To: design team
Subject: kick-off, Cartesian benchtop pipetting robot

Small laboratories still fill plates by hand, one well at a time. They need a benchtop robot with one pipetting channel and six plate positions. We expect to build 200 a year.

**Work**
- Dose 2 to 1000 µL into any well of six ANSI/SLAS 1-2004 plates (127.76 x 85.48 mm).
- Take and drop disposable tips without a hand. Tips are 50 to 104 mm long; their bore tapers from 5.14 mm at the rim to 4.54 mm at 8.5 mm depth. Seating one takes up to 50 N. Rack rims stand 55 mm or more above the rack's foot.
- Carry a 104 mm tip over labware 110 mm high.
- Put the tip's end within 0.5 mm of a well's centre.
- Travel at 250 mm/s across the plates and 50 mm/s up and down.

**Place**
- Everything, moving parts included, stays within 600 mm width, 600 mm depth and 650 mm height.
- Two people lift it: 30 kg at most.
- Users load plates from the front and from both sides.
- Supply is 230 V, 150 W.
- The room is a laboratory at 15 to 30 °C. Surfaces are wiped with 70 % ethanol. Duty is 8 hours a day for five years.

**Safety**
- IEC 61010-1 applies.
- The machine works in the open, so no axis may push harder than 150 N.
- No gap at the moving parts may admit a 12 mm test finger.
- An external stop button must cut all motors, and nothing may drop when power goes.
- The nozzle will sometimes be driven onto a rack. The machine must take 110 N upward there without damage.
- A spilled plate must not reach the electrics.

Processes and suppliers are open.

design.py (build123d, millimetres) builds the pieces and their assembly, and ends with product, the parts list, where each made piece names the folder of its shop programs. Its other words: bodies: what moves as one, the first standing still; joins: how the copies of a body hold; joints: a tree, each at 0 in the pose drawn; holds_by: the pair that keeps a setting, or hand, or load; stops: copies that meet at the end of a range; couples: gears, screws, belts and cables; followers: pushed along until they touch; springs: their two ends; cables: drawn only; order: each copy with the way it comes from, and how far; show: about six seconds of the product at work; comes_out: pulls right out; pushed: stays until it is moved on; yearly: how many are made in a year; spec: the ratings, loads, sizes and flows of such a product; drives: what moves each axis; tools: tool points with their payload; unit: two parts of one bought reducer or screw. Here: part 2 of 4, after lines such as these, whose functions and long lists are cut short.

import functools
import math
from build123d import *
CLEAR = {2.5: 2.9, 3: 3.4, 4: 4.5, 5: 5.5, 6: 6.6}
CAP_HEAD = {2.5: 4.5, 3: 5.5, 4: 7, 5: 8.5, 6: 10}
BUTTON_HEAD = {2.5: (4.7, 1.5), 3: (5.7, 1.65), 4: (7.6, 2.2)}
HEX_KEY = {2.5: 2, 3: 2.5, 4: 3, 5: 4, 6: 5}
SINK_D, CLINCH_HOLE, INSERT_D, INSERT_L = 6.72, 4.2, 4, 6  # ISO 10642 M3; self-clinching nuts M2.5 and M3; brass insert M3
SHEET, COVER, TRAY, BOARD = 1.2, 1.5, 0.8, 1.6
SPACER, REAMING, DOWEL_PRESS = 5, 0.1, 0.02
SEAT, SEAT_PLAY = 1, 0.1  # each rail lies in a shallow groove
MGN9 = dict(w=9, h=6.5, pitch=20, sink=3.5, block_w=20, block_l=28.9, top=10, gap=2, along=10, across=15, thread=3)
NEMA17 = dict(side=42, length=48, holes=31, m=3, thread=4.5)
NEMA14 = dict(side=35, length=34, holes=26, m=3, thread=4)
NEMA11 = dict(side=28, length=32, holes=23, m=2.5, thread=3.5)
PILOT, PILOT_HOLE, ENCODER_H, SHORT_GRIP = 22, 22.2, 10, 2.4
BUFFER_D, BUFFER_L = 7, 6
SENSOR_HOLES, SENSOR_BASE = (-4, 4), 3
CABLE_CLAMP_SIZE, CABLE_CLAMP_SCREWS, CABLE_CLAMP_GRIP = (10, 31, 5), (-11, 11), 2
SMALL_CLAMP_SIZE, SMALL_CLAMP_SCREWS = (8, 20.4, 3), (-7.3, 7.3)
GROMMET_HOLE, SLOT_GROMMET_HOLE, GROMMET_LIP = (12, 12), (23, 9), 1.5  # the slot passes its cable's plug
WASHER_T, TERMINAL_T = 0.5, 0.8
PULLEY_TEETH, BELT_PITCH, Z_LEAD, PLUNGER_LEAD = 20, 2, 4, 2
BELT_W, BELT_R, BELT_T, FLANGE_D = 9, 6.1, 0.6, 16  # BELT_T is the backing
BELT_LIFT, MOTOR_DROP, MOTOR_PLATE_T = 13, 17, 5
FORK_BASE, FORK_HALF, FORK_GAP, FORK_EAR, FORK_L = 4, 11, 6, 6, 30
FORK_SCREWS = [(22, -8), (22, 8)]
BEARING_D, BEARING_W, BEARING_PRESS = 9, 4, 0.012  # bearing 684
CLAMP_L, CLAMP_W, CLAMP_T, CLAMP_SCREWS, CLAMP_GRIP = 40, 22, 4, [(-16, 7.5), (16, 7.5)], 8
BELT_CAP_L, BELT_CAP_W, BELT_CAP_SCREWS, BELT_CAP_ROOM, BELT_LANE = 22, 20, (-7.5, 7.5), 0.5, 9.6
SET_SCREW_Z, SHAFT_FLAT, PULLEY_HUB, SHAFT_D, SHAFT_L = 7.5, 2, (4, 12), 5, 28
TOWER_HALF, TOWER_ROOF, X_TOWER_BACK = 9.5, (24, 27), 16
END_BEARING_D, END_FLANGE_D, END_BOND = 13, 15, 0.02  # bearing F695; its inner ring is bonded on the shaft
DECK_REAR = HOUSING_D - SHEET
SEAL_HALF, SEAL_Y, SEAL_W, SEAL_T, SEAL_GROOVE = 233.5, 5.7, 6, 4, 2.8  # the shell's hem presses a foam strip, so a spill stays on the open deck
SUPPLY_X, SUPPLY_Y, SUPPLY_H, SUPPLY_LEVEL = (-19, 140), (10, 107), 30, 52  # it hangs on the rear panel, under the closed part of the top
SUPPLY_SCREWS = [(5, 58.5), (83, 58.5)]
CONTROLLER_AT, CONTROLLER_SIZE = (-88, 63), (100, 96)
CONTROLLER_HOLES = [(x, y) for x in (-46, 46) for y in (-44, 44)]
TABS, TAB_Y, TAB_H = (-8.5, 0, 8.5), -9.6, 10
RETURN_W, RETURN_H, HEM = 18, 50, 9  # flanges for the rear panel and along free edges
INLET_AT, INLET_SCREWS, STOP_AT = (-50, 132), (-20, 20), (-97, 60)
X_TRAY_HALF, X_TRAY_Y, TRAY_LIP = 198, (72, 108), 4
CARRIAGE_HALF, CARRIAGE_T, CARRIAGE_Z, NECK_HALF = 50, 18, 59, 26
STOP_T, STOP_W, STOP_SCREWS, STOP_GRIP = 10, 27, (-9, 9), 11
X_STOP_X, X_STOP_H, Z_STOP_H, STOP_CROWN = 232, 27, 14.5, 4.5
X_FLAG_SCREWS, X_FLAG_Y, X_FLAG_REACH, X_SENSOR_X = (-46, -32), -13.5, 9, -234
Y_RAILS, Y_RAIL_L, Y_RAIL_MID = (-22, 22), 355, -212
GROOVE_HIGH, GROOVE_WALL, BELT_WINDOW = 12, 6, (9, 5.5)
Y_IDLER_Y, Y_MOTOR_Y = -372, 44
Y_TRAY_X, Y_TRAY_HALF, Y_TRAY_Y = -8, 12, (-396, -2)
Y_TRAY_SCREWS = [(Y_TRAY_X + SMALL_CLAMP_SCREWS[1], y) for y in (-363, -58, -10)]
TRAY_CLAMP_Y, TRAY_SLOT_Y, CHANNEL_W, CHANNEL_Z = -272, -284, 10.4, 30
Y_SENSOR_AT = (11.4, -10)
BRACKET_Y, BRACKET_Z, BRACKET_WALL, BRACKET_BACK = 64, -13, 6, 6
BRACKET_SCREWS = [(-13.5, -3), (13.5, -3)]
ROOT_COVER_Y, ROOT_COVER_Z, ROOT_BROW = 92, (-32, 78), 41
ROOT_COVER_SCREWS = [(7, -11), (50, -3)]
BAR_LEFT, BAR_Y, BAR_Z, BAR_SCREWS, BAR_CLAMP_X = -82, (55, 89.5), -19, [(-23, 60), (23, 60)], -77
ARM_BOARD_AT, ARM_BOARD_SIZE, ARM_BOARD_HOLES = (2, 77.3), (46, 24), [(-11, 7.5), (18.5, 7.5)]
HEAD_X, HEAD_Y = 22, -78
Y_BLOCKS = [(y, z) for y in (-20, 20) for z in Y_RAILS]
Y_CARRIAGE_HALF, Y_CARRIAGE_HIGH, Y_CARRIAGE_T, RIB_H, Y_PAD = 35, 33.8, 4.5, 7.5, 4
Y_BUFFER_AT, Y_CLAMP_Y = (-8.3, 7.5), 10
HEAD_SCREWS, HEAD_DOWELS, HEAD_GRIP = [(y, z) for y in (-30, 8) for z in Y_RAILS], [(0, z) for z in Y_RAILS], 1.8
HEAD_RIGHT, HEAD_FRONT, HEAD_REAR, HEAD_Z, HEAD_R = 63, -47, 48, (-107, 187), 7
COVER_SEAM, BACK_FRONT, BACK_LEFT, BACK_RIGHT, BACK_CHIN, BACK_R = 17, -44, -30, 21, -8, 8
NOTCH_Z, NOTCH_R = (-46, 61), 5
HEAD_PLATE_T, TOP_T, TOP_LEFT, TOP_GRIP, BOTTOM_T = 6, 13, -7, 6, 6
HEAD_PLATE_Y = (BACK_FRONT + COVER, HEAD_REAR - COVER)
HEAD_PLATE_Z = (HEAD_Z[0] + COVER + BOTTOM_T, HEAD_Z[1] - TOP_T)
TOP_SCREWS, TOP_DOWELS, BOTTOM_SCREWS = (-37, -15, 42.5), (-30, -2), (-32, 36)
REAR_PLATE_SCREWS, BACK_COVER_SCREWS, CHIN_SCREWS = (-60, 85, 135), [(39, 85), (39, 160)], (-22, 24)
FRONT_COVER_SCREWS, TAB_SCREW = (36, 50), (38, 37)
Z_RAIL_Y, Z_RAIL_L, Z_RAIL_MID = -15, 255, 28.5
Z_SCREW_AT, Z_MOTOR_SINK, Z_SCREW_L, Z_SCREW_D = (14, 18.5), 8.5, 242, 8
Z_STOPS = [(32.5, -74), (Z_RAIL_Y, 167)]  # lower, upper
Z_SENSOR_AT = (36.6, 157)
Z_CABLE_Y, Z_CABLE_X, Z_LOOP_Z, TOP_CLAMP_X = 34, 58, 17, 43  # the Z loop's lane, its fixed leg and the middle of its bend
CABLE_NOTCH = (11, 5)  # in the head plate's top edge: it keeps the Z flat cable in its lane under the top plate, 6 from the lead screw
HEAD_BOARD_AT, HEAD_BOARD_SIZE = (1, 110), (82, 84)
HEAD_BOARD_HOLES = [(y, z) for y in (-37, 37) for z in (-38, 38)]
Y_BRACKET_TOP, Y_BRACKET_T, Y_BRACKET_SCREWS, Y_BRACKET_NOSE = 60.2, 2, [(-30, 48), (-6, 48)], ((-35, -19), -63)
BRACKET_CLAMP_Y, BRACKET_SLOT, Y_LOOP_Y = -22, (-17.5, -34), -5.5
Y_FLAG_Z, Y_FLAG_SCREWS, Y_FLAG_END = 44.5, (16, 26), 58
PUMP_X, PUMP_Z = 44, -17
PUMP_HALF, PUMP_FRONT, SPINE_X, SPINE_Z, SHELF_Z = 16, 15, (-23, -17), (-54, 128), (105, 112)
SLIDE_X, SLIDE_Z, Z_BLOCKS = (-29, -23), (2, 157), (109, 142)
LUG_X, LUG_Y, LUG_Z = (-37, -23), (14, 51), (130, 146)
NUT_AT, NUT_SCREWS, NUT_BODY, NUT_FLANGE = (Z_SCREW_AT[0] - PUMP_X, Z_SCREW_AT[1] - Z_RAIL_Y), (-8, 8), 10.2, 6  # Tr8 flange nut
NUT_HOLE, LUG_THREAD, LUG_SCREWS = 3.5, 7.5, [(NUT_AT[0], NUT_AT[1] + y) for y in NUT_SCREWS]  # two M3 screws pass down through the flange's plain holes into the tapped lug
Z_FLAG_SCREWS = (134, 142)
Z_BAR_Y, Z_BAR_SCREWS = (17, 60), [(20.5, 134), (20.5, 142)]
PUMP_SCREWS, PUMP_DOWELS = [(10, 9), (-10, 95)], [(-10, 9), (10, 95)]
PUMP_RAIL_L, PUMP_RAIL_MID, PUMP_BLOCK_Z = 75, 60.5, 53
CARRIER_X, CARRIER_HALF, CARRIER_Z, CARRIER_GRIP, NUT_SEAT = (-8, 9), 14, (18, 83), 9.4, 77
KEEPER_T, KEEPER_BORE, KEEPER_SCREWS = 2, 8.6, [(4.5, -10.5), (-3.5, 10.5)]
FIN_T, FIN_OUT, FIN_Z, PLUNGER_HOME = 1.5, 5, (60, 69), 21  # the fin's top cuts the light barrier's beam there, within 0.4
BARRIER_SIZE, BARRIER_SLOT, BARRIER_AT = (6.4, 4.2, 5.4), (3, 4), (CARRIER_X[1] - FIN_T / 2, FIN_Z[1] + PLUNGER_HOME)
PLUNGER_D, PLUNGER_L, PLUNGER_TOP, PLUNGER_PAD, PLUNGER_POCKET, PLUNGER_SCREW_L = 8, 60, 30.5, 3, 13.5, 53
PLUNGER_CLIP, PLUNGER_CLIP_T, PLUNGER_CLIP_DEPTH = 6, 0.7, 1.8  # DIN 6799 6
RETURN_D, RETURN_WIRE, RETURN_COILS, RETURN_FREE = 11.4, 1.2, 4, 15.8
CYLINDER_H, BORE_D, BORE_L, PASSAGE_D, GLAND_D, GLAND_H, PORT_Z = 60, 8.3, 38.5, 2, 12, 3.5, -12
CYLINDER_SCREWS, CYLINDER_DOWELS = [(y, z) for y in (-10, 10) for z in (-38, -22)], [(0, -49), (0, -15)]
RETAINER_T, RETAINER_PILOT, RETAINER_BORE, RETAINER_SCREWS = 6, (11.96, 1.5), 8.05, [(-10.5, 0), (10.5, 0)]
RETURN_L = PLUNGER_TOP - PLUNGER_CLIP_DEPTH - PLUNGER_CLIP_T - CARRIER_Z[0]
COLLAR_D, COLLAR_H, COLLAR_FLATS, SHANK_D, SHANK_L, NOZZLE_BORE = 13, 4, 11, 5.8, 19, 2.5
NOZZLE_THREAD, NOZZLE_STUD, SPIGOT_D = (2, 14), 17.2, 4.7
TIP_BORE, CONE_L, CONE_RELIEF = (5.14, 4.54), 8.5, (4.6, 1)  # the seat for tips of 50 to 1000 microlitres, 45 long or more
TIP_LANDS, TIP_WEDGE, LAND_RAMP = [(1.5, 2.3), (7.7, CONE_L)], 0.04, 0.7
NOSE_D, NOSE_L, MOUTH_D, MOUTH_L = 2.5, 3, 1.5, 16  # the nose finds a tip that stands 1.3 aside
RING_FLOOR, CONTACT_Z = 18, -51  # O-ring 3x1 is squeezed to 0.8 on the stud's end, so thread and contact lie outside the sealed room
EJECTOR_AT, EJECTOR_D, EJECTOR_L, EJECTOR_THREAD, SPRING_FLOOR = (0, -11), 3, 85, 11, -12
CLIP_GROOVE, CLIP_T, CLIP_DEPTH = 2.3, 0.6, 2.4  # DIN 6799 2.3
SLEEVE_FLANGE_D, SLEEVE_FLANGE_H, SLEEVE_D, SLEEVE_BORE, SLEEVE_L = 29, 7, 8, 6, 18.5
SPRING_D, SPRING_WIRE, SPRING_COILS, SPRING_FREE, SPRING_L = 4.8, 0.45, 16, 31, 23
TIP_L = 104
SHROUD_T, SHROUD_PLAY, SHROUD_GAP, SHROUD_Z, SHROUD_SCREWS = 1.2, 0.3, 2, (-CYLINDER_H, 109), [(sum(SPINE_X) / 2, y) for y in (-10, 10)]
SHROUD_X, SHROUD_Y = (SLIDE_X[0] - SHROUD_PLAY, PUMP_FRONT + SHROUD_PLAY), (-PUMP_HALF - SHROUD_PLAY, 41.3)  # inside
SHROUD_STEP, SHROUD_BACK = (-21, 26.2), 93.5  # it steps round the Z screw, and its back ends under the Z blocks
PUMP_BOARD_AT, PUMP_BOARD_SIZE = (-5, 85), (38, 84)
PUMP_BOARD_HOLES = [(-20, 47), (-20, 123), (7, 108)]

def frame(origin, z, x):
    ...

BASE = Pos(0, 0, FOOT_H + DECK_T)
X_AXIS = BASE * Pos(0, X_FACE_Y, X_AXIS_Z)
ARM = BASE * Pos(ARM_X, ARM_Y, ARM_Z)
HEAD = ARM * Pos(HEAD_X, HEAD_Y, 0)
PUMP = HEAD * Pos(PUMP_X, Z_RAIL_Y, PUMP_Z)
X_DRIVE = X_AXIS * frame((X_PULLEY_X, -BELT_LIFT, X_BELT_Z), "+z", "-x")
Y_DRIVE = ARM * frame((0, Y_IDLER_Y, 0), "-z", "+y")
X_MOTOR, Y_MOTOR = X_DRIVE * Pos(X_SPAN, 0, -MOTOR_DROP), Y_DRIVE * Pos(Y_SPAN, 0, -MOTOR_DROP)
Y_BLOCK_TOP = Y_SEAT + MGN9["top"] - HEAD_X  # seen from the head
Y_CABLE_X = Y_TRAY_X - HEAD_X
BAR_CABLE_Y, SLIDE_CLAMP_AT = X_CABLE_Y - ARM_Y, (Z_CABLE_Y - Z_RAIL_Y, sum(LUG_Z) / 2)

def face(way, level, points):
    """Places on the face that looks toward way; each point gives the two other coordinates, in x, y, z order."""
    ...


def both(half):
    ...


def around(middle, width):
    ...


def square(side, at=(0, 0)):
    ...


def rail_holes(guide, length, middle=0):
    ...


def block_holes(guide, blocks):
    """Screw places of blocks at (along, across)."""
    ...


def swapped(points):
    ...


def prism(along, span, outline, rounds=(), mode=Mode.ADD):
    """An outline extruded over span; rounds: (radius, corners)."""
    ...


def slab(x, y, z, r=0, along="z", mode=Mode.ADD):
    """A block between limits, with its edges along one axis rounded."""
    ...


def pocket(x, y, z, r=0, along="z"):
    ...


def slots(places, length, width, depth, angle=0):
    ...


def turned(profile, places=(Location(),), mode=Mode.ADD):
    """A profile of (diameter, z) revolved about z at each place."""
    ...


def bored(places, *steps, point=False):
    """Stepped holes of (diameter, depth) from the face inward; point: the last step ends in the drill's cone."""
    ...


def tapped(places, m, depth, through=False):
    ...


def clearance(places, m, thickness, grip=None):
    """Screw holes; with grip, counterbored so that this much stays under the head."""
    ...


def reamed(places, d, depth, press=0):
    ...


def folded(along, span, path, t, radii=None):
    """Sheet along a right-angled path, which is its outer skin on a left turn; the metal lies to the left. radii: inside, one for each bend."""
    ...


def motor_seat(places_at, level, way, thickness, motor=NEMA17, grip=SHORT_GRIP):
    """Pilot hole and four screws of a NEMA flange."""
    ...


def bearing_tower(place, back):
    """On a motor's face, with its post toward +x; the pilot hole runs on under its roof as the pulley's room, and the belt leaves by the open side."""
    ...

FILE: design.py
def make_y_cable_tray():
    """Origin under the flat cable's middle line."""
    with BuildPart() as tray:
        folded("y", Y_TRAY_Y, [(-Y_TRAY_HALF, TRAY_LIP), (-Y_TRAY_HALF, 0), (Y_TRAY_HALF, 0), (Y_TRAY_HALF, TRAY_LIP)], TRAY)
        clearance(face("+z", TRAY, [(x - Y_TRAY_X, y) for x, y in Y_TRAY_SCREWS] + [(x, TRAY_CLAMP_Y) for x in SMALL_CLAMP_SCREWS]), 2.5, TRAY)
        pocket(both(7), around(TRAY_SLOT_Y, 7), (0, TRAY), 1.5)  # passes the cable's plug
    return tray.part


def make_y_motor_bracket():
    # In the arm's frame
    shelf, inner = MOTOR_DROP - MOTOR_PLATE_T, NECK_HALF - BRACKET_WALL
    with BuildPart() as bracket:
        slab(both(NECK_HALF), (CARRIAGE_T, BRACKET_Y), (BRACKET_Z, MOTOR_DROP))
        pocket(both(inner), (CARRIAGE_T + BRACKET_BACK, BRACKET_Y + 10), (BRACKET_Z, shelf), 4.1)
        pocket(both(BELT_WINDOW[0]), (CARRIAGE_T, Y_MOTOR_Y), (BRACKET_Z, BELT_WINDOW[1]))
        bearing_tower(frame((0, Y_MOTOR_Y, MOTOR_DROP), "-z", "+y"), BRACKET_Y - Y_MOTOR_Y)
        motor_seat((0, Y_MOTOR_Y), shelf, "-z", MOTOR_PLATE_T)
        clearance(face("-y", CARRIAGE_T, BRACKET_SCREWS), 4, BRACKET_BACK)
        tapped(face("-z", BRACKET_Z, BAR_SCREWS), 3, 7)
        tapped(face("+x", NECK_HALF, ROOT_COVER_SCREWS[1:]) + face("-x", -NECK_HALF, ROOT_COVER_SCREWS[1:]), 3, BRACKET_WALL, True)
    return bracket.part


def make_x_cable_bar():
    # Carries the moving end of the X flat cable and the arm board; in the arm's frame
    t, (x, y) = BRACKET_Z - BAR_Z, ARM_BOARD_AT
    with BuildPart() as bar:
        slab((BAR_LEFT, NECK_HALF), BAR_Y, (BAR_Z, BRACKET_Z), 3)
        tapped(face("+z", BRACKET_Z, [(BAR_CLAMP_X, BAR_CABLE_Y + v) for v in CABLE_CLAMP_SCREWS] + [(x + u, y + v) for u, v in ARM_BOARD_HOLES]), 3, t, True)
        clearance(face("-z", BAR_Z, BAR_SCREWS), 3, t)
    return bar.part


def make_root_cover():
    out, (low, top), bend = NECK_HALF + SHEET, ROOT_COVER_Z, 2 * SHEET
    brow = top - bend - 1
    with BuildPart() as cover:
        folded("z", (low, brow), [(out, 20), (out, ROOT_COVER_Y), (-out, ROOT_COVER_Y)], SHEET)
        folded("z", (ROOT_BROW, brow), [(-out, -SHEET), (out, -SHEET), (out, 20)], SHEET)
        slab((NECK_HALF, out), (SHEET + 1, 20), (low, brow))
        folded("y", (SHEET + 1, ROOT_COVER_Y - bend - 1), [(out, brow), (out, top), (0, top)], SHEET)
        slab((-out, out - bend - 1), (-SHEET, ROOT_COVER_Y), (top - SHEET, top))
        for y in ((-SHEET, 0), (ROOT_COVER_Y - SHEET, ROOT_COVER_Y)):
            slab((-out, out - bend - 1), y, (brow, top - SHEET - 0.2))
        pocket((NECK_HALF, out), around(BAR_CABLE_Y, 20), (low - 5, BAR_Z + 3), 2, "x")  # the loop passes here
        clearance(face("+x", out, ROOT_COVER_SCREWS), 3, SHEET)
    return cover.part


def make_root_lid():
    # Closes the root cover on the left
    out, (low, top) = -NECK_HALF - SHEET, ROOT_COVER_Z
    with BuildPart() as lid:
        slab((out, -NECK_HALF), (0.3, ROOT_COVER_Y - SHEET - 0.3), (low, top - SHEET - 0.3), 1.5, "x")
        pocket((out, -NECK_HALF), (BAR_Y[0] - 0.5, ROOT_COVER_Y + 5), (low - 5, BRACKET_Z + 2.5), 1, "x")  # for the bar and the flat cable on it
        clearance(face("-x", out, ROOT_COVER_SCREWS), 3, SHEET)
    return lid.part


# ---------------------------------------------------------------- head
Z_RAIL_SCREWS = [(Z_RAIL_Y, z) for z in rail_holes(MGN9, Z_RAIL_L, Z_RAIL_MID)]
CAP_WINDOW = around(Y_CLAMP_Y, BELT_CAP_L + 2 * BELT_CAP_ROOM), both(BELT_CAP_W / 2 + BELT_CAP_ROOM)  # the Y belt's ends and their cap go in here


def make_y_carriage():
    # In the head's frame
    back, front = Y_BLOCK_TOP, Y_BLOCK_TOP + Y_CARRIAGE_T
    boss = BELT_R + BELT_T - HEAD_X
    with BuildPart() as carriage:
        slab((back, front), both(Y_CARRIAGE_HALF), both(Y_CARRIAGE_HIGH))
        for z in Y_RAILS:
            slab((front, 0), both(Y_CARRIAGE_HALF), (z - RIB_H / 2, z + RIB_H / 2))
        for end, window, post in zip(both(Y_CARRIAGE_HALF), CAP_WINDOW[0], around(Y_CLAMP_Y, CLAMP_L)):
            slab((back - Y_PAD, back), (end, window), both(CLAMP_W / 2))
            slab((boss, back), (post, window), (-CLAMP_W / 2, -BELT_LANE / 2))
        pocket((back, front), *CAP_WINDOW, 3.1, "x")
        clearance(face("+x", front, block_holes(MGN9, Y_BLOCKS)), 3, Y_CARRIAGE_T, SHORT_GRIP)
        clearance(face("+x", front, [(Y_CLAMP_Y + y, -z) for y, z in CLAMP_SCREWS]), 3, front - boss, CLAMP_GRIP)
        tapped(face("+x", 0, HEAD_SCREWS), 4, -back, True)
        bored(face("+x", 0, HEAD_DOWELS), (3 - DOWEL_PRESS, -back))
        tapped(face("+y", Y_CARRIAGE_HALF, [Y_BUFFER_AT]) + face("-y", -Y_CARRIAGE_HALF, [Y_BUFFER_AT]), 3, 6)
    return carriage.part


def make_head_plate():
    t, half = HEAD_PLATE_T, (MGN9["w"] + SEAT_PLAY) / 2
    with BuildPart() as plate:
        slab((0, t), HEAD_PLATE_Y, HEAD_PLATE_Z)
        pocket((t - SEAT, t), (Z_RAIL_Y - half, Z_RAIL_Y + half), (HEAD_PLATE_Z[0] - 5, Z_RAIL_MID + Z_RAIL_L / 2 + 4), 3.1, "x")
        pocket((0, t), around(Z_CABLE_Y, CABLE_NOTCH[0]), around(HEAD_PLATE_Z[1], 2 * CABLE_NOTCH[1]), 3.1, "x")
        pocket((0, t), *CAP_WINDOW, 3.1, "x")
        tapped(face("+x", t - SEAT, Z_RAIL_SCREWS), 3, t, True)
        clearance(face("+x", t, HEAD_SCREWS), 4, t, HEAD_GRIP)
        bored(face("+x", t, HEAD_DOWELS), (3, t))
        fixings = [(y + dy, z) for y, z in Z_STOPS for dy in STOP_SCREWS] + [(Z_SENSOR_AT[0] + dy, Z_SENSOR_AT[1]) for dy in SENSOR_HOLES]
        fixings += [(HEAD_BOARD_AT[0] + y, HEAD_BOARD_AT[1] + z) for y, z in HEAD_BOARD_HOLES] + Y_BRACKET_SCREWS + [(y, Y_FLAG_Z) for y in Y_FLAG_SCREWS]
        tapped(face("+x", t, fixings), 3, t, True)
        tapped(face("+z", HEAD_PLATE_Z[1], [(t / 2, y) for y in TOP_SCREWS]) + face("-z", HEAD_PLATE_Z[0], [(t / 2, y) for y in BOTTOM_SCREWS]), 3, 7)
        reamed(face("+z", HEAD_PLATE_Z[1], [(t / 2, y) for y in TOP_DOWELS]), 3, 5, DOWEL_PRESS)
        tapped(face("+y", HEAD_PLATE_Y[1], [(t / 2, z) for z in REAR_PLATE_SCREWS]), 3, 6)
    return plate.part


def head_outline(left, z):
    """What fills the two covers, from x = left."""
    right, front, rear, step = HEAD_RIGHT - COVER - 0.2, HEAD_FRONT + COVER + 0.2, HEAD_REAR - COVER, BACK_RIGHT + 1.5
    outline = [(left, HEAD_PLATE_Y[0] + 0.2), (step, HEAD_PLATE_Y[0] + 0.2), (step, front), (right, front), (right, rear), (left, rear)]
    prism("z", z, outline, [(HEAD_R - COVER + 0.2, outline[3:5]), (2.1, outline[1:2]), (2, [outline[0], outline[5]])])


def make_top_plate():
    """Carries the Z motor and closes the head's top."""
    low, top = HEAD_PLATE_Z[1], HEAD_Z[1]
    (x, y), half = Z_SCREW_AT, NEMA14["side"] / 2 + 0.3
    with BuildPart() as plate:
        head_outline(TOP_LEFT, (low, top))
        pocket((x - half, x + half), (y - half, y + half), (top - Z_MOTOR_SINK, top), 3.1)
        pocket((TOP_LEFT, x), (y - 3.5, y + 3.5), (top - Z_MOTOR_SINK, top))
        pocket((14, 55), (-37, -6), (low, top - 4), 6)
        bored(face("-z", low, [Z_SCREW_AT]), (PILOT_HOLE, TOP_T))
        sink = (SINK_D - CLEAR[3]) / 2
        turned([(0, 0), (SINK_D, 0), (CLEAR[3], -sink), (CLEAR[3], -TOP_T), (0, -TOP_T)], face("-z", low, square(NEMA14["holes"], Z_SCREW_AT)), Mode.SUBTRACT)
        clearance(face("+z", top, [(HEAD_PLATE_T / 2, v) for v in TOP_SCREWS]), 3, TOP_T, TOP_GRIP)
        reamed(face("-z", low, [(HEAD_PLATE_T / 2, v) for v in TOP_DOWELS]), 3, 6)
        tapped(face("+y", HEAD_REAR - COVER, [(u, low + TOP_T / 2) for u in FRONT_COVER_SCREWS]), 3, 6)
        tapped(face("-z", low, [(TOP_CLAMP_X, Z_CABLE_Y + v) for v in SMALL_CLAMP_SCREWS]), 2.5, 6)
    return plate.part


def shroud_outline(out, right=SHROUD_X[1]):
    """The section of the pump's shroud, so far outside its inner faces; in the pump's frame."""
    left, (front, rear), (x, y) = SHROUD_X[0], SHROUD_Y, SHROUD_STEP
    return [(left - out, front - out), (right + out, front - out), (right + out, rear + out), (x - out, rear + out), (x - out, y + out), (left - out, y + out)]


def make_bottom_plate():
    z = (HEAD_Z[0] + COVER, HEAD_PLATE_Z[0])
    with BuildPart() as plate:
        head_outline(BACK_CHIN + COVER, z)
        opening = [(x + PUMP_X, y + Z_RAIL_Y) for x, y in shroud_outline(SHROUD_T + SHROUD_GAP, HEAD_RIGHT)]
        prism("z", z, opening, [(3.1, opening)], Mode.SUBTRACT)
        pocket((TAB_SCREW[0] - 15, HEAD_RIGHT + 10), (HEAD_REAR - 2 * COVER, HEAD_REAR + 10), z, 3.1)
        clearance(face("-z", z[0], [(HEAD_PLATE_T / 2, y) for y in BOTTOM_SCREWS]), 3, BOTTOM_T, 2.5)
        tapped(face("-z", z[0], [TAB_SCREW]), 3, BOTTOM_T, True)
        tapped(face("-x", BACK_CHIN + COVER, [(y, sum(z) / 2) for y in CHIN_SCREWS]), 3, 6)
    return plate.part


def make_front_cover():
    low, (x, y) = HEAD_Z[0], TAB_SCREW
    with BuildPart() as cover:
        folded("z", HEAD_Z, [(COVER_SEAM, HEAD_FRONT), (HEAD_RIGHT, HEAD_FRONT), (HEAD_RIGHT, HEAD_REAR), (COVER_SEAM, HEAD_REAR)], COVER, [HEAD_R - COVER] * 2)
        pocket((x - 11.5, x + 11.5), (HEAD_REAR - COVER, HEAD_REAR), (low, low + 4.5))
        folded("x", (x - 10, x + 10), [(y - 6, low), (HEAD_REAR, low), (HEAD_REAR, low + 10)], COVER)
        clearance(face("-z", low, [TAB_SCREW]) + face("+y", HEAD_REAR, [(u, HEAD_PLATE_Z[1] + TOP_T / 2) for u in FRONT_COVER_SCREWS]), 3, COVER)
    return cover.part


def head_cheek(y, left, foot, right):
    """A flat wall of the back cover, notched round the arm."""
    (low, top), (chin, brow) = HEAD_Z, NOTCH_Z
    outline = [(foot, low), (right, low), (right, top), (left, top), (left, brow), (0, brow), (0, chin), (foot, chin)]
    prism("y", y, outline, [(NOTCH_R, [(0, brow)]), (NOTCH_R - 1, [(0, chin)]), (BACK_R - 2, [(left, top)])])


def make_back_cover():
    """Slides off forward along the arm, and frees the head board."""
    (low, top), (chin, brow), bend = HEAD_Z, NOTCH_Z, 2 * COVER
    eave, flat, rear = top - BACK_R - 1, BACK_LEFT + bend + 1, HEAD_REAR - COVER - 0.2
    wall, rib = (BACK_FRONT, BACK_FRONT + COVER), (HEAD_PLATE_Z[0] + 3, HEAD_PLATE_Z[1] - 3)
    with BuildPart() as cover:
        folded("z", (brow, eave), [(BACK_LEFT, rear), (BACK_LEFT, BACK_FRONT), (flat + 5, BACK_FRONT)], COVER)
        folded("y", (BACK_FRONT + bend + 1, rear), [(TOP_LEFT - 0.3, top), (BACK_LEFT, top), (BACK_LEFT, eave)], COVER, [BACK_R - COVER])
        slab((BACK_LEFT + BACK_R + 1, TOP_LEFT - 0.3), (BACK_FRONT + COVER + 0.2, rear), (top - COVER, top))
        head_cheek(wall, flat, BACK_CHIN + bend, BACK_RIGHT)
        pocket((COVER_SEAM, BACK_RIGHT), wall, (rib[0] - COVER, rib[1] + COVER))
        folded("z", rib, [(COVER_SEAM - 5, BACK_FRONT), (BACK_RIGHT, BACK_FRONT), (BACK_RIGHT, BACK_FRONT + HEM)], COVER)
        folded("z", (low, chin), [(BACK_CHIN, rear), (BACK_CHIN, BACK_FRONT), (0, BACK_FRONT)], COVER)
        clearance(face("-x", BACK_LEFT, BACK_COVER_SCREWS) + face("-x", BACK_CHIN, [(y, low + COVER + BOTTOM_T / 2) for y in CHIN_SCREWS]), 3, COVER)
    return cover.part


def make_head_rear_plate():
    # Closes the back cover from behind and carries its screws
    left = BACK_LEFT + COVER
    flat = left + 2 * COVER + 1
    with BuildPart() as plate:
        head_cheek((HEAD_REAR - COVER, HEAD_REAR), flat, BACK_CHIN, COVER_SEAM - 0.3)
        folded("z", (NOTCH_Z[1], HEAD_Z[1] - BACK_R - 1), [(flat + 5, HEAD_REAR), (left, HEAD_REAR), (left, HEAD_REAR - 15)], COVER)
        clearance(face("+y", HEAD_REAR, [(HEAD_PLATE_T / 2, z) for z in REAR_PLATE_SCREWS]), 3, COVER)
        bored(face("-x", left, BACK_COVER_SCREWS), (CLINCH_HOLE, COVER))
    return plate.part


BRACKET_NUTS = [(Y_CABLE_X + x, BRACKET_CLAMP_Y) for x in SMALL_CLAMP_SCREWS]


def make_y_cable_bracket():
    """Carries the moving end of the Y flat cable and closes the back cover from below."""
    top, ((left, right), nose), ear, (front, rear) = Y_BRACKET_TOP, Y_BRACKET_NOSE, BRACKET_NUTS[0][0] - 5, around(BRACKET_CLAMP_Y, 12)
    with BuildPart() as bracket:
        folded("y", (-37, 5), [(0, Y_BRACKET_SCREWS[0][1] - 5), (0, top), (-10, top)], Y_BRACKET_T)
        outline = [(left, nose), (right, nose), (right, BACK_FRONT), (-5.5, BACK_FRONT), (-5.5, HEAD_REAR), (BACK_LEFT, HEAD_REAR), (BACK_LEFT, rear), (ear, rear), (ear, front), (left, front)]
        prism("z", (top - Y_BRACKET_T, top), outline, [(1.5, outline)])
        clearance(face("+x", 0, Y_BRACKET_SCREWS), 3, Y_BRACKET_T)
        bored(face("+z", top, BRACKET_NUTS), (CLINCH_HOLE, Y_BRACKET_T))
        pocket(around(BRACKET_SLOT[0], 7), around(BRACKET_SLOT[1], 13), (top - Y_BRACKET_T, top), 1)  # passes the cable's plug
        bored(face("+x", 0, Z_RAIL_SCREWS[7:8]), (4.5, Y_BRACKET_T))
    return bracket.part


def make_y_flag():
    lane = Y_SENSOR_AT[0] - HEAD_X + SHEET / 2
    with BuildPart() as flag:
        folded("z", both(4), [(0, Y_FLAG_SCREWS[0] - 5), (0, Y_FLAG_SCREWS[1] + 10), (lane, Y_FLAG_SCREWS[1] + 10), (lane, Y_FLAG_END)], SHEET)
        clearance(face("+x", 0, [(y, 0) for y in Y_FLAG_SCREWS]), 3, SHEET)
    return flag.part


# ---------------------------------------------------------------- Z slide and pump
PUMP_RAIL_SCREWS = [(0, z) for z in rail_holes(MGN9, PUMP_RAIL_L, PUMP_RAIL_MID)]


def make_z_slide():
    t, x = SLIDE_X[1] - SLIDE_X[0], NUT_AT[0]
    with BuildPart() as slide:
        lug = [(PUMP_HALF, LUG_Z[0]), (LUG_Y[1], LUG_Z[0]), (LUG_Y[1], LUG_Z[1]), (PUMP_HALF, LUG_Z[1])]
        prism("x", LUG_X, [(-PUMP_HALF, SLIDE_Z[0]), (PUMP_HALF, SLIDE_Z[0]), *lug, (PUMP_HALF, SLIDE_Z[1]), (-PUMP_HALF, SLIDE_Z[1])], [(3.5, lug[::3])])
        pocket((LUG_X[0], SLIDE_X[0]), (-PUMP_HALF, LUG_Y[0]), SLIDE_Z)
        for z in zip(SLIDE_Z, LUG_Z):
            pocket((LUG_X[0], SLIDE_X[0]), (-PUMP_HALF, LUG_Y[1]), z)
        pocket(SLIDE_X, (-PUMP_HALF - 10, HEAD_SCREWS[1][0] - Z_RAIL_Y + 5.5), around(HEAD_SCREWS[1][1] - PUMP_Z, 12), 3.1, "x")  # a head screw and its driver pass here
        clearance(face("+x", SLIDE_X[1], swapped(block_holes(MGN9, [(z, 0) for z in Z_BLOCKS]))), 3, t, SHORT_GRIP)
        tapped(face("+x", SLIDE_X[1], PUMP_SCREWS), 4, t, True)
        bored(face("+x", SLIDE_X[1], PUMP_DOWELS), (3 - DOWEL_PRESS, t))
        bored(face("+x", SLIDE_X[1], PUMP_RAIL_SCREWS), (4.5, 1))
        bored(face("-z", LUG_Z[0], [NUT_AT]), (NUT_BODY + 0.3, LUG_Z[1] - LUG_Z[0]))
        tapped(face("+z", LUG_Z[1], LUG_SCREWS), 3, LUG_THREAD)
        tapped(face("+y", LUG_Y[1], [(x, z) for z in Z_FLAG_SCREWS]), 2.5, 5)
        tapped(face("+x", LUG_X[1], Z_BAR_SCREWS), 3, 7)
    return slide.part


def make_z_cable_bar():
    """Carries the moving end of the Z flat cable."""
    t, (y, z) = SPINE_X[1] - SPINE_X[0], SLIDE_CLAMP_AT
    with BuildPart() as bar:
        slab(SPINE_X, Z_BAR_Y, LUG_Z, 1.5, "x")
        clearance(face("+x", SPINE_X[1], Z_BAR_SCREWS), 3, t)
        tapped(face("+x", SPINE_X[1], [(y + v, z) for v in SMALL_CLAMP_SCREWS]), 2.5, t, True)
    return bar.part


def make_z_flag():
    with BuildPart() as flag:
        outline = [(-5, LUG_Z[0]), (5, LUG_Z[0]), (5, LUG_Z[1]), (3, LUG_Z[1] + 2), (3, LUG_Z[1] + 8), (-3, LUG_Z[1] + 8), (-3, LUG_Z[1] + 2), (-5, LUG_Z[1])]
        prism("y", (0, SHEET), [(x, z - LUG_Z[0]) for x, z in outline])
        clearance(face("+y", SHEET, [(0, z - LUG_Z[0]) for z in Z_FLAG_SCREWS]), 2.5, SHEET)
    return flag.part


def make_pump_frame():
    t, half = SPINE_X[1] - SPINE_X[0], (MGN9["w"] + SEAT_PLAY) / 2
    with BuildPart() as body:
        slab(SPINE_X, both(PUMP_HALF), SPINE_Z)
        slab((SPINE_X[1], PUMP_FRONT), both(PUMP_HALF), SHELF_Z)
        pocket((SPINE_X[1] - SEAT, SPINE_X[1]), both(half), (PUMP_RAIL_MID - PUMP_RAIL_L / 2 - 4, PUMP_RAIL_MID + PUMP_RAIL_L / 2 + 4), 3.1, "x")
        motor_seat((0, 0), SHELF_Z[0], "-z", SHELF_Z[1] - SHELF_Z[0], NEMA11, None)
        tapped(face("+x", SPINE_X[1] - SEAT, PUMP_RAIL_SCREWS), 3, t, True)
        clearance(face("+x", SPINE_X[1], PUMP_SCREWS), 4, t)
        clearance(face("+x", SPINE_X[1], CYLINDER_SCREWS), 3, t)
        bored(face("+x", SPINE_X[1], PUMP_DOWELS), (3, t))
        bored(face("+x", SPINE_X[1], CYLINDER_DOWELS), (3 - DOWEL_PRESS, t))
        tapped(face("+y", PUMP_HALF, PUMP_BOARD_HOLES[:2]), 3, 6.5)
        tapped(face("+y", PUMP_HALF, PUMP_BOARD_HOLES[2:]), 3, 11, True)
        tapped(face("-z", SPINE_Z[0], SHROUD_SCREWS), 3, 7.5)
    return body.part

def make_pump_shroud():
    """Slides on from below, guided by the Z slide and the cylinder."""
    (low, top), outside, edge = SHROUD_Z, shroud_outline(SHROUD_T), PUMP_HALF + SHROUD_PLAY
    with BuildPart() as shroud:
        prism("z", SHROUD_Z, outside, [(SHROUD_T + SHROUD_PLAY, outside)])
        chamfer(shroud.edges().group_by(Axis.Z)[0], 0.5)
        prism("z", (low + 2 * SHROUD_T, top), shroud_outline(0), mode=Mode.SUBTRACT)
        slab((SHROUD_X[0], SPINE_X[1]), both(edge), (low + SHROUD_T, SPINE_Z[0]))
        slab((SHROUD_X[0], SLIDE_X[1] - 1.5), (edge, edge + SHROUD_T), (low + SHROUD_T, SHROUD_BACK))
        pocket((SPINE_X[1] - SHROUD_PLAY, SHROUD_X[1]), both(edge), (low, SPINE_Z[0]), 2)
        pocket((SHROUD_X[0] - SHROUD_T, SHROUD_STEP[0] - SHROUD_T), both(SHROUD_Y[1] + SHROUD_T), (SHROUD_BACK, top))
        clearance(face("-z", low, SHROUD_SCREWS), 3, SPINE_Z[0] - low)
    return shroud.part


def make_plunger_carrier():
    """Its two ears meet the motor's shelf at the top of the stroke."""
    (low, top), front = CARRIER_Z, CARRIER_X[1]
    with BuildPart() as carrier:
        slab(CARRIER_X, both(CARRIER_HALF), CARRIER_Z)
        pocket(CARRIER_X, both(10.5), (NUT_SEAT, top + 10), 3.1, "x")
        roots = [(CARRIER_HALF, z) for z in FIN_Z]
        fin = [(0, low), (CARRIER_HALF, low), roots[0], *[(CARRIER_HALF + FIN_OUT, z) for z in FIN_Z], roots[1], (CARRIER_HALF, NUT_SEAT), (0, NUT_SEAT)]
        prism("x", (front - FIN_T, front), fin, [(3.1, roots)])
        bored(face("+z", NUT_SEAT, [(0, 0)]), (8, 10.5), (7, 14), (6, 41), point=True)  # M8 x 1 for the nut
        bored(face("-z", low, [(0, 0)]), (PLUNGER_POCKET, PLUNGER_TOP - low))
        tapped(face("-z", low, KEEPER_SCREWS), 2.5, 6)
        clearance(face("+x", front, swapped(block_holes(MGN9, [(PUMP_BLOCK_Z, 0)]))), 3, front - CARRIER_X[0], CARRIER_GRIP)
    return carrier.part


def make_plunger_keeper():
    """Shuts the plunger's spring in the carrier, and presses the ejector's rod."""
    with BuildPart() as keeper:
        slab(CARRIER_X, both(CARRIER_HALF), (0, KEEPER_T), 1.5)
        bored(face("+z", KEEPER_T, [(0, 0)]), (KEEPER_BORE, KEEPER_T))
        clearance(face("+z", KEEPER_T, KEEPER_SCREWS), 2.5, KEEPER_T)
    return keeper.part


def make_plunger():
    """Origin on the pad that the carrier presses; 50.3 microlitres a millimetre."""
    floor = -PLUNGER_CLIP_DEPTH - PLUNGER_CLIP_T - 0.05
    with BuildPart() as plunger:
        turned([(0, -PLUNGER_L), (PLUNGER_D - 1, -PLUNGER_L), (PLUNGER_D, 1.5 - PLUNGER_L), (PLUNGER_D, floor), (PLUNGER_CLIP, floor), (PLUNGER_CLIP, -PLUNGER_CLIP_DEPTH),
                (PLUNGER_D, -PLUNGER_CLIP_DEPTH), (PLUNGER_D, -0.5), (PLUNGER_PAD, 0), (0, 0)])
    return plunger.part


def make_cylinder():
    with BuildPart() as cylinder:
        slab((SPINE_X[1], PUMP_FRONT), both(PUMP_HALF), (-CYLINDER_H, 0), 2)
        bored(face("+z", 0, [(0, 0)]), (GLAND_D, GLAND_H + RETAINER_PILOT[1]), (BORE_D, BORE_L))
        bored(face("-z", -CYLINDER_H, [(0, 0)]), (6.5, NOZZLE_THREAD[0]), (6, NOZZLE_THREAD[1] + 1.5), (5, RING_FLOOR), (PASSAGE_D, CYLINDER_H - BORE_L))  # M6 for the nozzle
        bored(face("-z", -CYLINDER_H, [EJECTOR_AT]), (4.2, 28))
        bored(face("+z", 0, [EJECTOR_AT]), (SPRING_D + 0.7, -SPRING_FLOOR), (EJECTOR_D + 0.2, CYLINDER_H))
        bored(face("+z", 0, RETAINER_SCREWS) + face("-x", SPINE_X[1], CYLINDER_SCREWS), (INSERT_D, INSERT_L + 1), point=True)
        reamed(face("-x", SPINE_X[1], CYLINDER_DOWELS), 3, 6)
        bored(face("+y", PUMP_HALF, [(0, PORT_Z), (0, CONTACT_Z)]), (3, 7.5), (2.5, PUMP_HALF - 2))  # M3 for the barb and the contact
    return cylinder.part


def make_seal_retainer():
    """Its pilot centres it in the seal's gland, and its bore guides the plunger."""
    d, length = RETAINER_PILOT
    with BuildPart() as retainer:
        slab(both(PUMP_FRONT), both(7), (0, RETAINER_T), 3)
        turned([(0, 0), (d, 0), (d, -length), (0, -length)])
        bored(face("+z", RETAINER_T, [(0, 0)]), (RETAINER_BORE, RETAINER_T + length))
        clearance(face("+z", RETAINER_T, RETAINER_SCREWS), 3, RETAINER_T)
    return retainer.part


def make_nozzle():
    """Origin on the face that seats on the cylinder."""
    shoulder = -COLLAR_H - SHANK_L
    end, (wide, narrow) = shoulder - CONE_L - NOSE_L, TIP_BORE
    top, upper, lower, foot = [(wide + TIP_WEDGE - (wide - narrow) * depth / CONE_L, shoulder - depth) for land in TIP_LANDS for depth in land]
    cone = [foot, lower, (lower[0], upper[1] - LAND_RAMP), upper, top, (top[0], shoulder)]
    with BuildPart() as nozzle:
        turned([(NOZZLE_BORE, end + MOUTH_L), (MOUTH_D, end + MOUTH_L - 0.18), (MOUTH_D, end), (NOSE_D, end), *cone, (SHANK_D, shoulder), (SHANK_D, -COLLAR_H),
                (COLLAR_D, -COLLAR_H), (COLLAR_D, 0), (6, 0), (6, NOZZLE_THREAD[1] - 0.4), (SPIGOT_D, NOZZLE_THREAD[1]), (SPIGOT_D, NOZZLE_STUD), (NOZZLE_BORE, NOZZLE_STUD)])
        floor, width = CONE_RELIEF
        turned([(floor, -width), (SHANK_D, -width), (SHANK_D, 0), (floor, 0)], [Pos(0, 0, shoulder)], Mode.SUBTRACT)
        for side in (-1, 1):
            pocket(both(COLLAR_D), (side * COLLAR_FLATS / 2, side * COLLAR_D), (-COLLAR_H, 0))
    return nozzle.part


def make_ejector_sleeve():
    """Origin on its top face."""
    with BuildPart() as sleeve:
        turned([(SLEEVE_BORE, -SLEEVE_L), (SLEEVE_D, -SLEEVE_L), (SLEEVE_D, -SLEEVE_FLANGE_H), (SLEEVE_FLANGE_D - 1, -SLEEVE_FLANGE_H), (SLEEVE_FLANGE_D, 0.5 - SLEEVE_FLANGE_H), (SLEEVE_FLANGE_D, 0),
                (SLEEVE_BORE + 0.6, 0), (SLEEVE_BORE, -0.3)])
        tapped(face("+z", 0, [EJECTOR_AT]), EJECTOR_D, SLEEVE_FLANGE_H, True)
    return sleeve.part


def make_ejector_rod():
    """Origin on the end that the plunger carrier presses."""
    floor = -CLIP_DEPTH - CLIP_T - 0.05
    with BuildPart() as rod:
        turned([(0, 0), (EJECTOR_D - 0.6, 0), (EJECTOR_D, -0.3), (EJECTOR_D, -CLIP_DEPTH), (CLIP_GROOVE, -CLIP_DEPTH), (CLIP_GROOVE, floor), (EJECTOR_D, floor),
                (EJECTOR_D, 0.4 - EJECTOR_L), (EJECTOR_D - 0.8, -EJECTOR_L), (0, -EJECTOR_L)])
    return rod.part


def coil(outer, wire, length):
    # Its coils are drawn as the tube that they fill
    with BuildPart() as spring:
        turned([(outer - 2 * wire, 0), (outer, 0), (outer, length), (outer - 2 * wire, length)])
    return spring.part


def make_ejector_spring():
    return coil(SPRING_D, SPRING_WIRE, SPRING_L)


def make_plunger_spring():
    return coil(RETURN_D, RETURN_WIRE, RETURN_L)


# ---------------------------------------------------------------- circuit boards
def board(size, holes):
    with BuildPart() as bare:
        slab(both(size[0] / 2), both(size[1] / 2), (0, BOARD), 2)
        bored(face("+z", BOARD, holes), (3.2, BOARD))
    return bare.part


PUMP_BOARD_OWN_HOLES = [(PUMP_BOARD_AT[0] - x, z - PUMP_BOARD_AT[1]) for x, z in PUMP_BOARD_HOLES]
CONTROLLER = BASE * Pos(*CONTROLLER_AT, SPACER)
ARM_BOARD = ARM * Pos(*ARM_BOARD_AT, BRACKET_Z + SPACER)
HEAD_BOARD = HEAD * frame((-SPACER, *HEAD_BOARD_AT), "-x", "-y")
PUMP_BOARD = PUMP * frame((PUMP_BOARD_AT[0], PUMP_HALF + SPACER, PUMP_BOARD_AT[1]), "+y", "-x")


def make_controller_board():
    return board(CONTROLLER_SIZE, CONTROLLER_HOLES)


def make_arm_board():
    return board(ARM_BOARD_SIZE, ARM_BOARD_HOLES)


def make_head_board():
    return board(HEAD_BOARD_SIZE, HEAD_BOARD_HOLES)


def make_pump_board():
    return board(PUMP_BOARD_SIZE, PUMP_BOARD_OWN_HOLES)


# ---------------------------------------------------------------- bought parts
def ring(inner, outer, low, high):
    with BuildPart() as part:
        turned([(inner, low), (outer, low), (outer, high), (inner, high)])
    return part.part


def hexagon(across, z, mode=Mode.ADD):
    with BuildSketch(Plane.XY.offset(z[0]), mode=Mode.PRIVATE) as section:
        RegularPolygon(across / 2, 6, major_radius=False)
    extrude(section.sketch, amount=z[1] - z[0], mode=mode)


@functools.cache
def make_standard(name):
    """Screws, pins and small hardware, by their catalogue name."""
    kind, size = name.split()[:2]
    d, length = [float(v) for v in (size.lstrip("M") + "x0").split("x")[:2]]
    tip = [(d, 0.12 * d - length), (0.77 * d, -length), (0, -length)]
    with BuildPart() as part:
        if kind == "ISO4762":
            turned([(0, d), (CAP_HEAD[d] - 0.2 * d, d), (CAP_HEAD[d], 0.9 * d), (CAP_HEAD[d], 0), (d, 0), *tip])
            hexagon(HEX_KEY[d], (0.45 * d, d), Mode.SUBTRACT)
        elif kind == "ISO7380":
            head, high = BUTTON_HEAD[d]
            turned([(0, high), (0.5 * head, high), (0.9 * head, 0.4 * high), (head, 0.15 * high), (head, 0), (d, 0), *tip])
            hexagon(HEX_KEY[d] - 0.5, (0.35 * high, high), Mode.SUBTRACT)
        elif kind == "ISO10642":
            turned([(0, 0), (SINK_D, 0), (d, (d - SINK_D) / 2), *tip])
            hexagon(HEX_KEY[d] - 0.5, (-1.2, 0), Mode.SUBTRACT)
        elif kind == "ISO4026":
            turned([(0, 0), (d, 0), *tip])
            hexagon(d / 2, (-1.5, 0), Mode.SUBTRACT)
        elif kind == "ISO2338":
            turned([(0, 0), (0.8 * d, 0), (d, 0.1 * d), (d, length - 0.1 * d), (0.8 * d, length), (0, length)])
        elif kind == "diamond":
            shank, head = d + 0.01, d - 0.02
            turned([(0, 0), (0.8 * d, 0), (shank, 0.1 * d), (shank, length / 2), (head, length / 2), (head, length - 0.1 * d), (0.8 * d, length), (0, length)])
            for side in (-1, 1):
                prism("z", (length / 2, length), [(-0.7 * d, 0.05 * side * d), (0, 0.4 * side * d), (0.7 * d, 0.05 * side * d), (0, side * d)], mode=Mode.SUBTRACT)
        elif kind == "CLINCH":
            turned([(d, -0.9), (CLINCH_HOLE, -0.9), (CLINCH_HOLE, 0), (6.3, 0), (6.3, 1.5), (d, 1.5)])
        elif kind == "STUD":
            turned([(0, 0), (d, 0), (d, length - 0.5), (0.77 * d, length), (0, length)])
        elif kind in ("ISO4032", "ISO4035"):
            across, high = {3: (5.5, 1.5), 4: (7, 3.2)}[d]
            hexagon(across, (0, high))
            bored([Pos(0, 0, high)], (d, high))
        elif kind in ("ISO7089", "DIN6798"):
            bore, outside = {3: (3.2, 7), 4: (4.3, 8)}[d]
            turned([(bore, 0), (outside, 0), (outside, WASHER_T), (bore, WASHER_T)])
        elif kind == "DIN6799":
            outside, t = {CLIP_GROOVE: (6, CLIP_T), PLUNGER_CLIP: (12, PLUNGER_CLIP_T)}[d]
            turned([(d, 0), (outside, 0), (outside, t), (d, t)])
            pocket((0, outside), both(0.47 * d), (0, t))
        elif kind == "INSERT":
            turned([(d, 0), (INSERT_D, 0), (INSERT_D, -length), (d, -length)])
        elif kind == "spacer":
            turned([(d, 0), (6, 0), (6, SPACER), (d, SPACER)])
    return part.part


def raceways(guide, play=0):
    """The rail's section, with a ball groove in each flank."""
    half, top = guide["w"] / 2 + play, guide["h"] + play
    right = [(half, 0), (half, guide["h"] - 3 - play / 2), (half - 0.9, guide["h"] - 2.1), (half, guide["h"] - 1.2 + play / 2), (half, top)]
    return right + [(-y, z) for y, z in right[::-1]]


def make_rail(guide, length):
    """Along x, standing on z = 0."""
    with BuildPart() as rail:
        prism("x", both(length / 2), raceways(guide))
        bored(face("+z", guide["h"], [(x, 0) for x in rail_holes(guide, length)]), (6, guide["sink"]), (3.5, guide["h"]))
    return rail.part


def make_block(guide):
    half, steel = guide["block_l"] / 2, guide["block_l"] / 2 - 5
    with BuildPart() as block:
        slab(both(steel), both(guide["block_w"] / 2), (guide["gap"], guide["top"]))
        slab(both(half), both(guide["block_w"] / 2 - 0.2), (guide["gap"], guide["top"] - 0.3))
        prism("x", both(half), raceways(guide, 0.04), mode=Mode.SUBTRACT)
        bored(face("+z", guide["top"], block_holes(guide, [(0, 0)])), (3, guide["thread"]))
    return block.part


def make_stepper(motor, encoder=False):
    """The case; its face on z = 0, its leads toward +x."""
    half, length = motor["side"] / 2, motor["length"]
    with BuildPart() as case:
        with BuildSketch():
            chamfer(Rectangle(motor["side"], motor["side"]).vertices(), motor["side"] / 14)
        extrude(amount=-length)
        turned([(0, 0), (PILOT, 0), (PILOT, 2), (0, 2)])
        if encoder:
            slab(both(half - 3), both(half - 3), (-length - ENCODER_H, -length), 6)
            slab((half, half + 4), both(8), (2 - length, 11 - length))
        bored([Pos(0, 0, 2)], (8.1 if motor is NEMA14 else 5.1, length - 2))
        bored([Pos(0, 0, -8)], (0.55 * motor["side"] + 0.4, length - 16))
        bored(face("+z", 0, square(motor["holes"])), (motor["m"], motor["thread"]))
    return case.part


def make_rotor(motor, d, length, for_pulley=False):
    # Rotor and shaft, or lead screw; a screw's thread is drawn plain
    drum, back = 0.55 * motor["side"], 8.05 - motor["length"]
    with BuildPart() as rotor:
        turned([(0, back - 4), (d, back - 4), (d, back), (drum, back), (drum, -8.05), (d, -8.05), (d, length - 0.5), (d - 1, length), (0, length)])
        if for_pulley:
            pocket((SHAFT_FLAT, d), both(d), PULLEY_HUB)
            turned([(d - END_BOND, TOWER_ROOF[0] - 0.5), (d, TOWER_ROOF[0] - 0.5), (d, length), (d - END_BOND, length)], mode=Mode.SUBTRACT)
    return rotor.part


def make_pulley():
    """GT2, 20 teeth; origin on the motor's face."""
    foot, low = PULLEY_HUB
    high = 2 * MOTOR_DROP - low
    with BuildPart() as pulley:
        turned([(SHAFT_D, foot), (FLANGE_D, foot), (FLANGE_D, low), (2 * BELT_R, low), (2 * BELT_R, high), (FLANGE_D, high), (FLANGE_D, high + 1), (SHAFT_D, high + 1)])
        with BuildSketch(Plane.XY.offset(low)):
            with PolarLocations(BELT_R - 0.15, PULLEY_TEETH):
                Circle(0.6)
        extrude(amount=high - low, mode=Mode.SUBTRACT)
        bored(face("+x", FLANGE_D / 2, [(0, SET_SCREW_Z)]), (3, FLANGE_D / 2))
    return pulley.part


def make_belt(span):
    with BuildPart() as belt:
        with BuildSketch():
            with Locations((span / 2, 0)):
                SlotCenterToCenter(span, 2 * (BELT_R + BELT_T))
                SlotCenterToCenter(span, 2 * BELT_R, mode=Mode.SUBTRACT)
        extrude(amount=BELT_W / 2, both=True)
    return belt.part


def make_outer_ring():
    with BuildPart() as outer:
        turned([(7.4, 0), (BEARING_D, 0), (BEARING_D, BEARING_W), (7.4, BEARING_W), (7.4, BEARING_W - 0.3), (5.7, BEARING_W - 0.3), (5.7, 0.3), (7.4, 0.3)])
    return outer.part


def make_flanged_ring():
    """The outer ring of F695, with its shields; origin on the motor's face."""
    (low, seat), top = TOWER_ROOF, TOWER_ROOF[0] + BEARING_W
    with BuildPart() as outer:
        turned([(11, low), (END_BEARING_D, low), (END_BEARING_D, seat), (END_FLANGE_D, seat), (END_FLANGE_D, top), (11, top), (11, top - 0.3), (7.1, top - 0.3), (7.1, low + 0.3), (11, low + 0.3)])
    return outer.part


def make_buffer():
    with BuildPart() as buffer:
        turned([(0, BUFFER_L), (BUFFER_D - 2, BUFFER_L), (BUFFER_D, BUFFER_L - 1), (BUFFER_D, 0), (3, 0), (3, -5), (0, -5)])
    return buffer.part


def make_home_sensor():
    """A flag comes along y into its fork."""
    with BuildPart() as sensor:
        slab(both(6.7), (-3.2, 9), (0, SENSOR_BASE))
        slab(both(6.7), (4, 9), (SENSOR_BASE, 12))
        pocket(both(2.5), (4, 9), (SENSOR_BASE, 12))
        bored(face("+z", SENSOR_BASE, [(x, 0) for x in SENSOR_HOLES]), (3.2, SENSOR_BASE))
    return sensor.part


def make_supply():
    x = SUPPLY_X[0]
    with BuildPart() as supply:
        slab(SUPPLY_X, SUPPLY_Y, (0, SUPPLY_H))
        pocket((x, x + 15), SUPPLY_Y, (6, SUPPLY_H))
        slab((x + 2, x + 15), (24, 93), (6, 18))
        bored(face("+z", 18, [(x + 8, 30 + 9.5 * k) for k in range(7)]), (7, 2))
        slots(face("+z", SUPPLY_H, [(x + 30 + 10 * k, y) for k in range(12) for y in (37, 80)]), 32, 4, 1, 90)
        bored(face("-z", 0, SUPPLY_SCREWS), (3, 4))
    return supply.part


def make_inlet():
    """IEC 60320 C14 with fuse drawer and switch; the panel's outer face is y = 0."""
    with BuildPart() as inlet:
        slab(both(25), (0, 3), both(29), 6, "y")
        slab(both(13.6), (-26, 0), both(23.6), 2.5, "y")
        pocket(both(12), (-13, 3), (-21, -5), 3, "y")
        for x, z in ((-7, -14), (0, -10), (7, -14)):
            slab((x - 1, x + 1), (-13, -1), (z - 2, z + 2))
        slab(both(11), (3, 4), (-3, 6))
        slab(both(9), (3, 7), (10, 21), 1, "y")
        clearance(face("+y", 3, [(x, 0) for x in INLET_SCREWS]), 3, 3)
    return inlet.part


def make_stop_socket():
    with BuildPart() as socket:
        turned([(0, -11), (12, -11), (12, 0), (15, 0), (15, 2), (12, 2), (12, 9), (9, 9), (9, 3), (0, 3)])
    return socket.part


def make_stop_plug():
    """On the socket's own origin."""
    with BuildPart() as plug:
        turned([(12, 2), (15, 2), (15, 12), (13, 14), (0, 14), (0, 3), (8.8, 3), (8.8, 9.5), (12, 9.5)])
    return plug.part


def make_socket_nut():
    with BuildPart() as nut:
        hexagon(15, (0, 3))
        bored([Pos(0, 0, 3)], (12, 3))
    return nut.part


def make_ring_terminal():
    with BuildPart() as terminal:
        turned([(0, 0), (8, 0), (8, TERMINAL_T), (0, TERMINAL_T)])
        slab((0, 8), both(2), (0, TERMINAL_T))
        slab((7, 15), both(2), (0, 4), 1.5, "x")
        bored([Pos(0, 0, TERMINAL_T)], (4.3, TERMINAL_T))
    return terminal.part


def make_earth_tab():
    """Three upright tabs of 6.3 x 0.8 to IEC 61210."""
    with BuildPart() as tab:
        slab(both(12), (TAB_Y - TERMINAL_T / 2, 4.5), (0, TERMINAL_T))
        for x in TABS:
            slab(around(x, 6.3), around(TAB_Y, TERMINAL_T), (0, TAB_H))
        bored([Pos(0, 0, TERMINAL_T)], (4.3, TERMINAL_T))
    return tab.part


def make_housing_seal():
    """As it is before the hem presses it."""
    with BuildPart() as seal:
        slab(both(SEAL_HALF), both(SEAL_W / 2), (0, SEAL_T))
    return seal.part


def make_grommet(hole, wall=SHEET):
    """For a round or oblong hole; its groove holds a wall that stands on z = 0."""
    with BuildPart() as grommet:
        for lip, low, high, mode in ((GROMMET_LIP, -GROMMET_LIP, 0, Mode.ADD), (0, 0, wall, Mode.ADD), (GROMMET_LIP, wall, wall + GROMMET_LIP, Mode.ADD),
                                     (-GROMMET_LIP, -GROMMET_LIP, wall + GROMMET_LIP, Mode.SUBTRACT)):
            length, width = (v + 2 * lip for v in hole)
            with BuildSketch(Plane.XY.offset(low)):
                if length > width:
                    SlotOverall(length, width)
                else:
                    Circle(width / 2)
            extrude(amount=high - low, mode=mode)
    return grommet.part


def make_z_nut():
    with BuildPart() as nut:
        turned([(Z_SCREW_D, -15), (NUT_BODY, -15), (NUT_BODY, 0), (22, 0), (22, NUT_FLANGE), (Z_SCREW_D, NUT_FLANGE)])
        for side in (-1, 1):
            pocket((side * 6, side * 12), both(12), (0, NUT_FLANGE))
        bored(face("+z", NUT_FLANGE, [(0, y) for y in NUT_SCREWS]), (NUT_HOLE, NUT_FLANGE))
    return nut.part


def make_plunger_nut():
    # Screws into the carrier. Its upper half is sprung against the screw's other flank; both halves are drawn as one
    with BuildPart() as nut:
        turned([(0, -9), (8, -9), (8, 0), (10, 0), (10, 9), (0, 9)])
        hexagon(11, (0, 3))
        bored([Pos(0, 0, 9)], (5, 18))
    return nut.part


def make_board_barrier():
    # Stands on z = 0, and a fin comes along y through its slot; its four leads are left out
    (length, width, height), (gap, depth) = BARRIER_SIZE, BARRIER_SLOT
    with BuildPart() as barrier:
        slab(both(length / 2), both(width / 2), (0, height))
        pocket(both(gap / 2), both(width), (height - depth, height))
    return barrier.part


def make_plunger_seal():
    with BuildPart() as seal:
        turned([(8.3, 0), (9, 0), (10, 1.5), (11, 0), (GLAND_D - 0.3, 0), (GLAND_D + 0.4, 0.8), (GLAND_D, 2.2), (GLAND_D, GLAND_H), (8.3, GLAND_H), (8.3, 2.2), (PLUNGER_D - 0.6, 0.8)])
    return seal.part


def make_o_ring():
    with BuildPart() as o_ring:
        Torus(2, 0.5)
    return o_ring.part


def make_barb():
    with BuildPart() as barb:
        turned([(0, -6), (3, -6), (3, 0), (2, 0), (2, 5), (2.6, 5), (1.6, 7.5), (0, 7.5)])
        hexagon(4.5, (0, 3))
        bored([Pos(0, 0, 7.5)], (1, 13.5))
    return barb.part


def make_contact():
    """Its sprung tip bears on the nozzle's stud."""
    with BuildPart() as contact:
        turned([(0, 3 - PUMP_HALF), (1.5, 3 - PUMP_HALF), (1.5, -6.5), (3, -6.5), (3, 0), (0, 0)])
        hexagon(4.5, (0, 2))
    return contact.part


def make_tip():
    """Origin on its rim."""
    with BuildPart() as tip:
        turned([(TIP_BORE[0], 0), (7, 0), (7, -0.8), (5.95, -0.8), (5.3, -11), (4.8, -12), (4.8, -26), (3.6, -27), (3.4, -87), (1, -TIP_L),
                (0.5, -TIP_L), (2.6, -87), (2.8, -27), (3.8, -25), (3.8, -11), (TIP_BORE[1], -10), (TIP_BORE[1], -CONE_L)])
    return tip.part


# ---------------------------------------------------------------- fasteners: catalogue name, body, places
def on(link, *places):
    return [link * p for group in places for p in group]


def drive_screws(drive, motor):
    """Places of the hardware that both belt drives have."""
    return dict(motor=on(motor, face("+z", SHORT_GRIP, square(NEMA17["holes"]))), washer=on(drive, face("+y", FORK_BASE - BELT_LIFT, FORK_SCREWS)),
                fork=on(drive, face("+y", FORK_BASE - BELT_LIFT + WASHER_T, FORK_SCREWS)), grub=on(motor, face("+x", SHAFT_FLAT + 5, [(0, SET_SCREW_Z)])), pin=[drive * Pos(0, 0, -FORK_HALF)])


X_HARDWARE, Y_HARDWARE = drive_screws(X_DRIVE, X_MOTOR), drive_screws(Y_DRIVE, Y_MOTOR)
PANEL = BASE * Pos(0, DECK_REAR, 0)
SUPPLY = PANEL * frame((0, 0, SUPPLY_LEVEL), "-y", "+x")
X_STOP_PLACES = [X_AXIS * frame((-X_STOP_X, 0, 0), "-y", "+x"), X_AXIS * frame((X_STOP_X, 0, 0), "-y", "-x")]
Z_STOP_PLACES = [HEAD * frame((HEAD_PLATE_T, *at), "+x", way) for at, way in zip(Z_STOPS, ("+z", "-z"))]
X_SENSOR = X_AXIS * frame((X_SENSOR_X, 0, -CARRIAGE_Z - SHEET / 2), "-y", "-z")
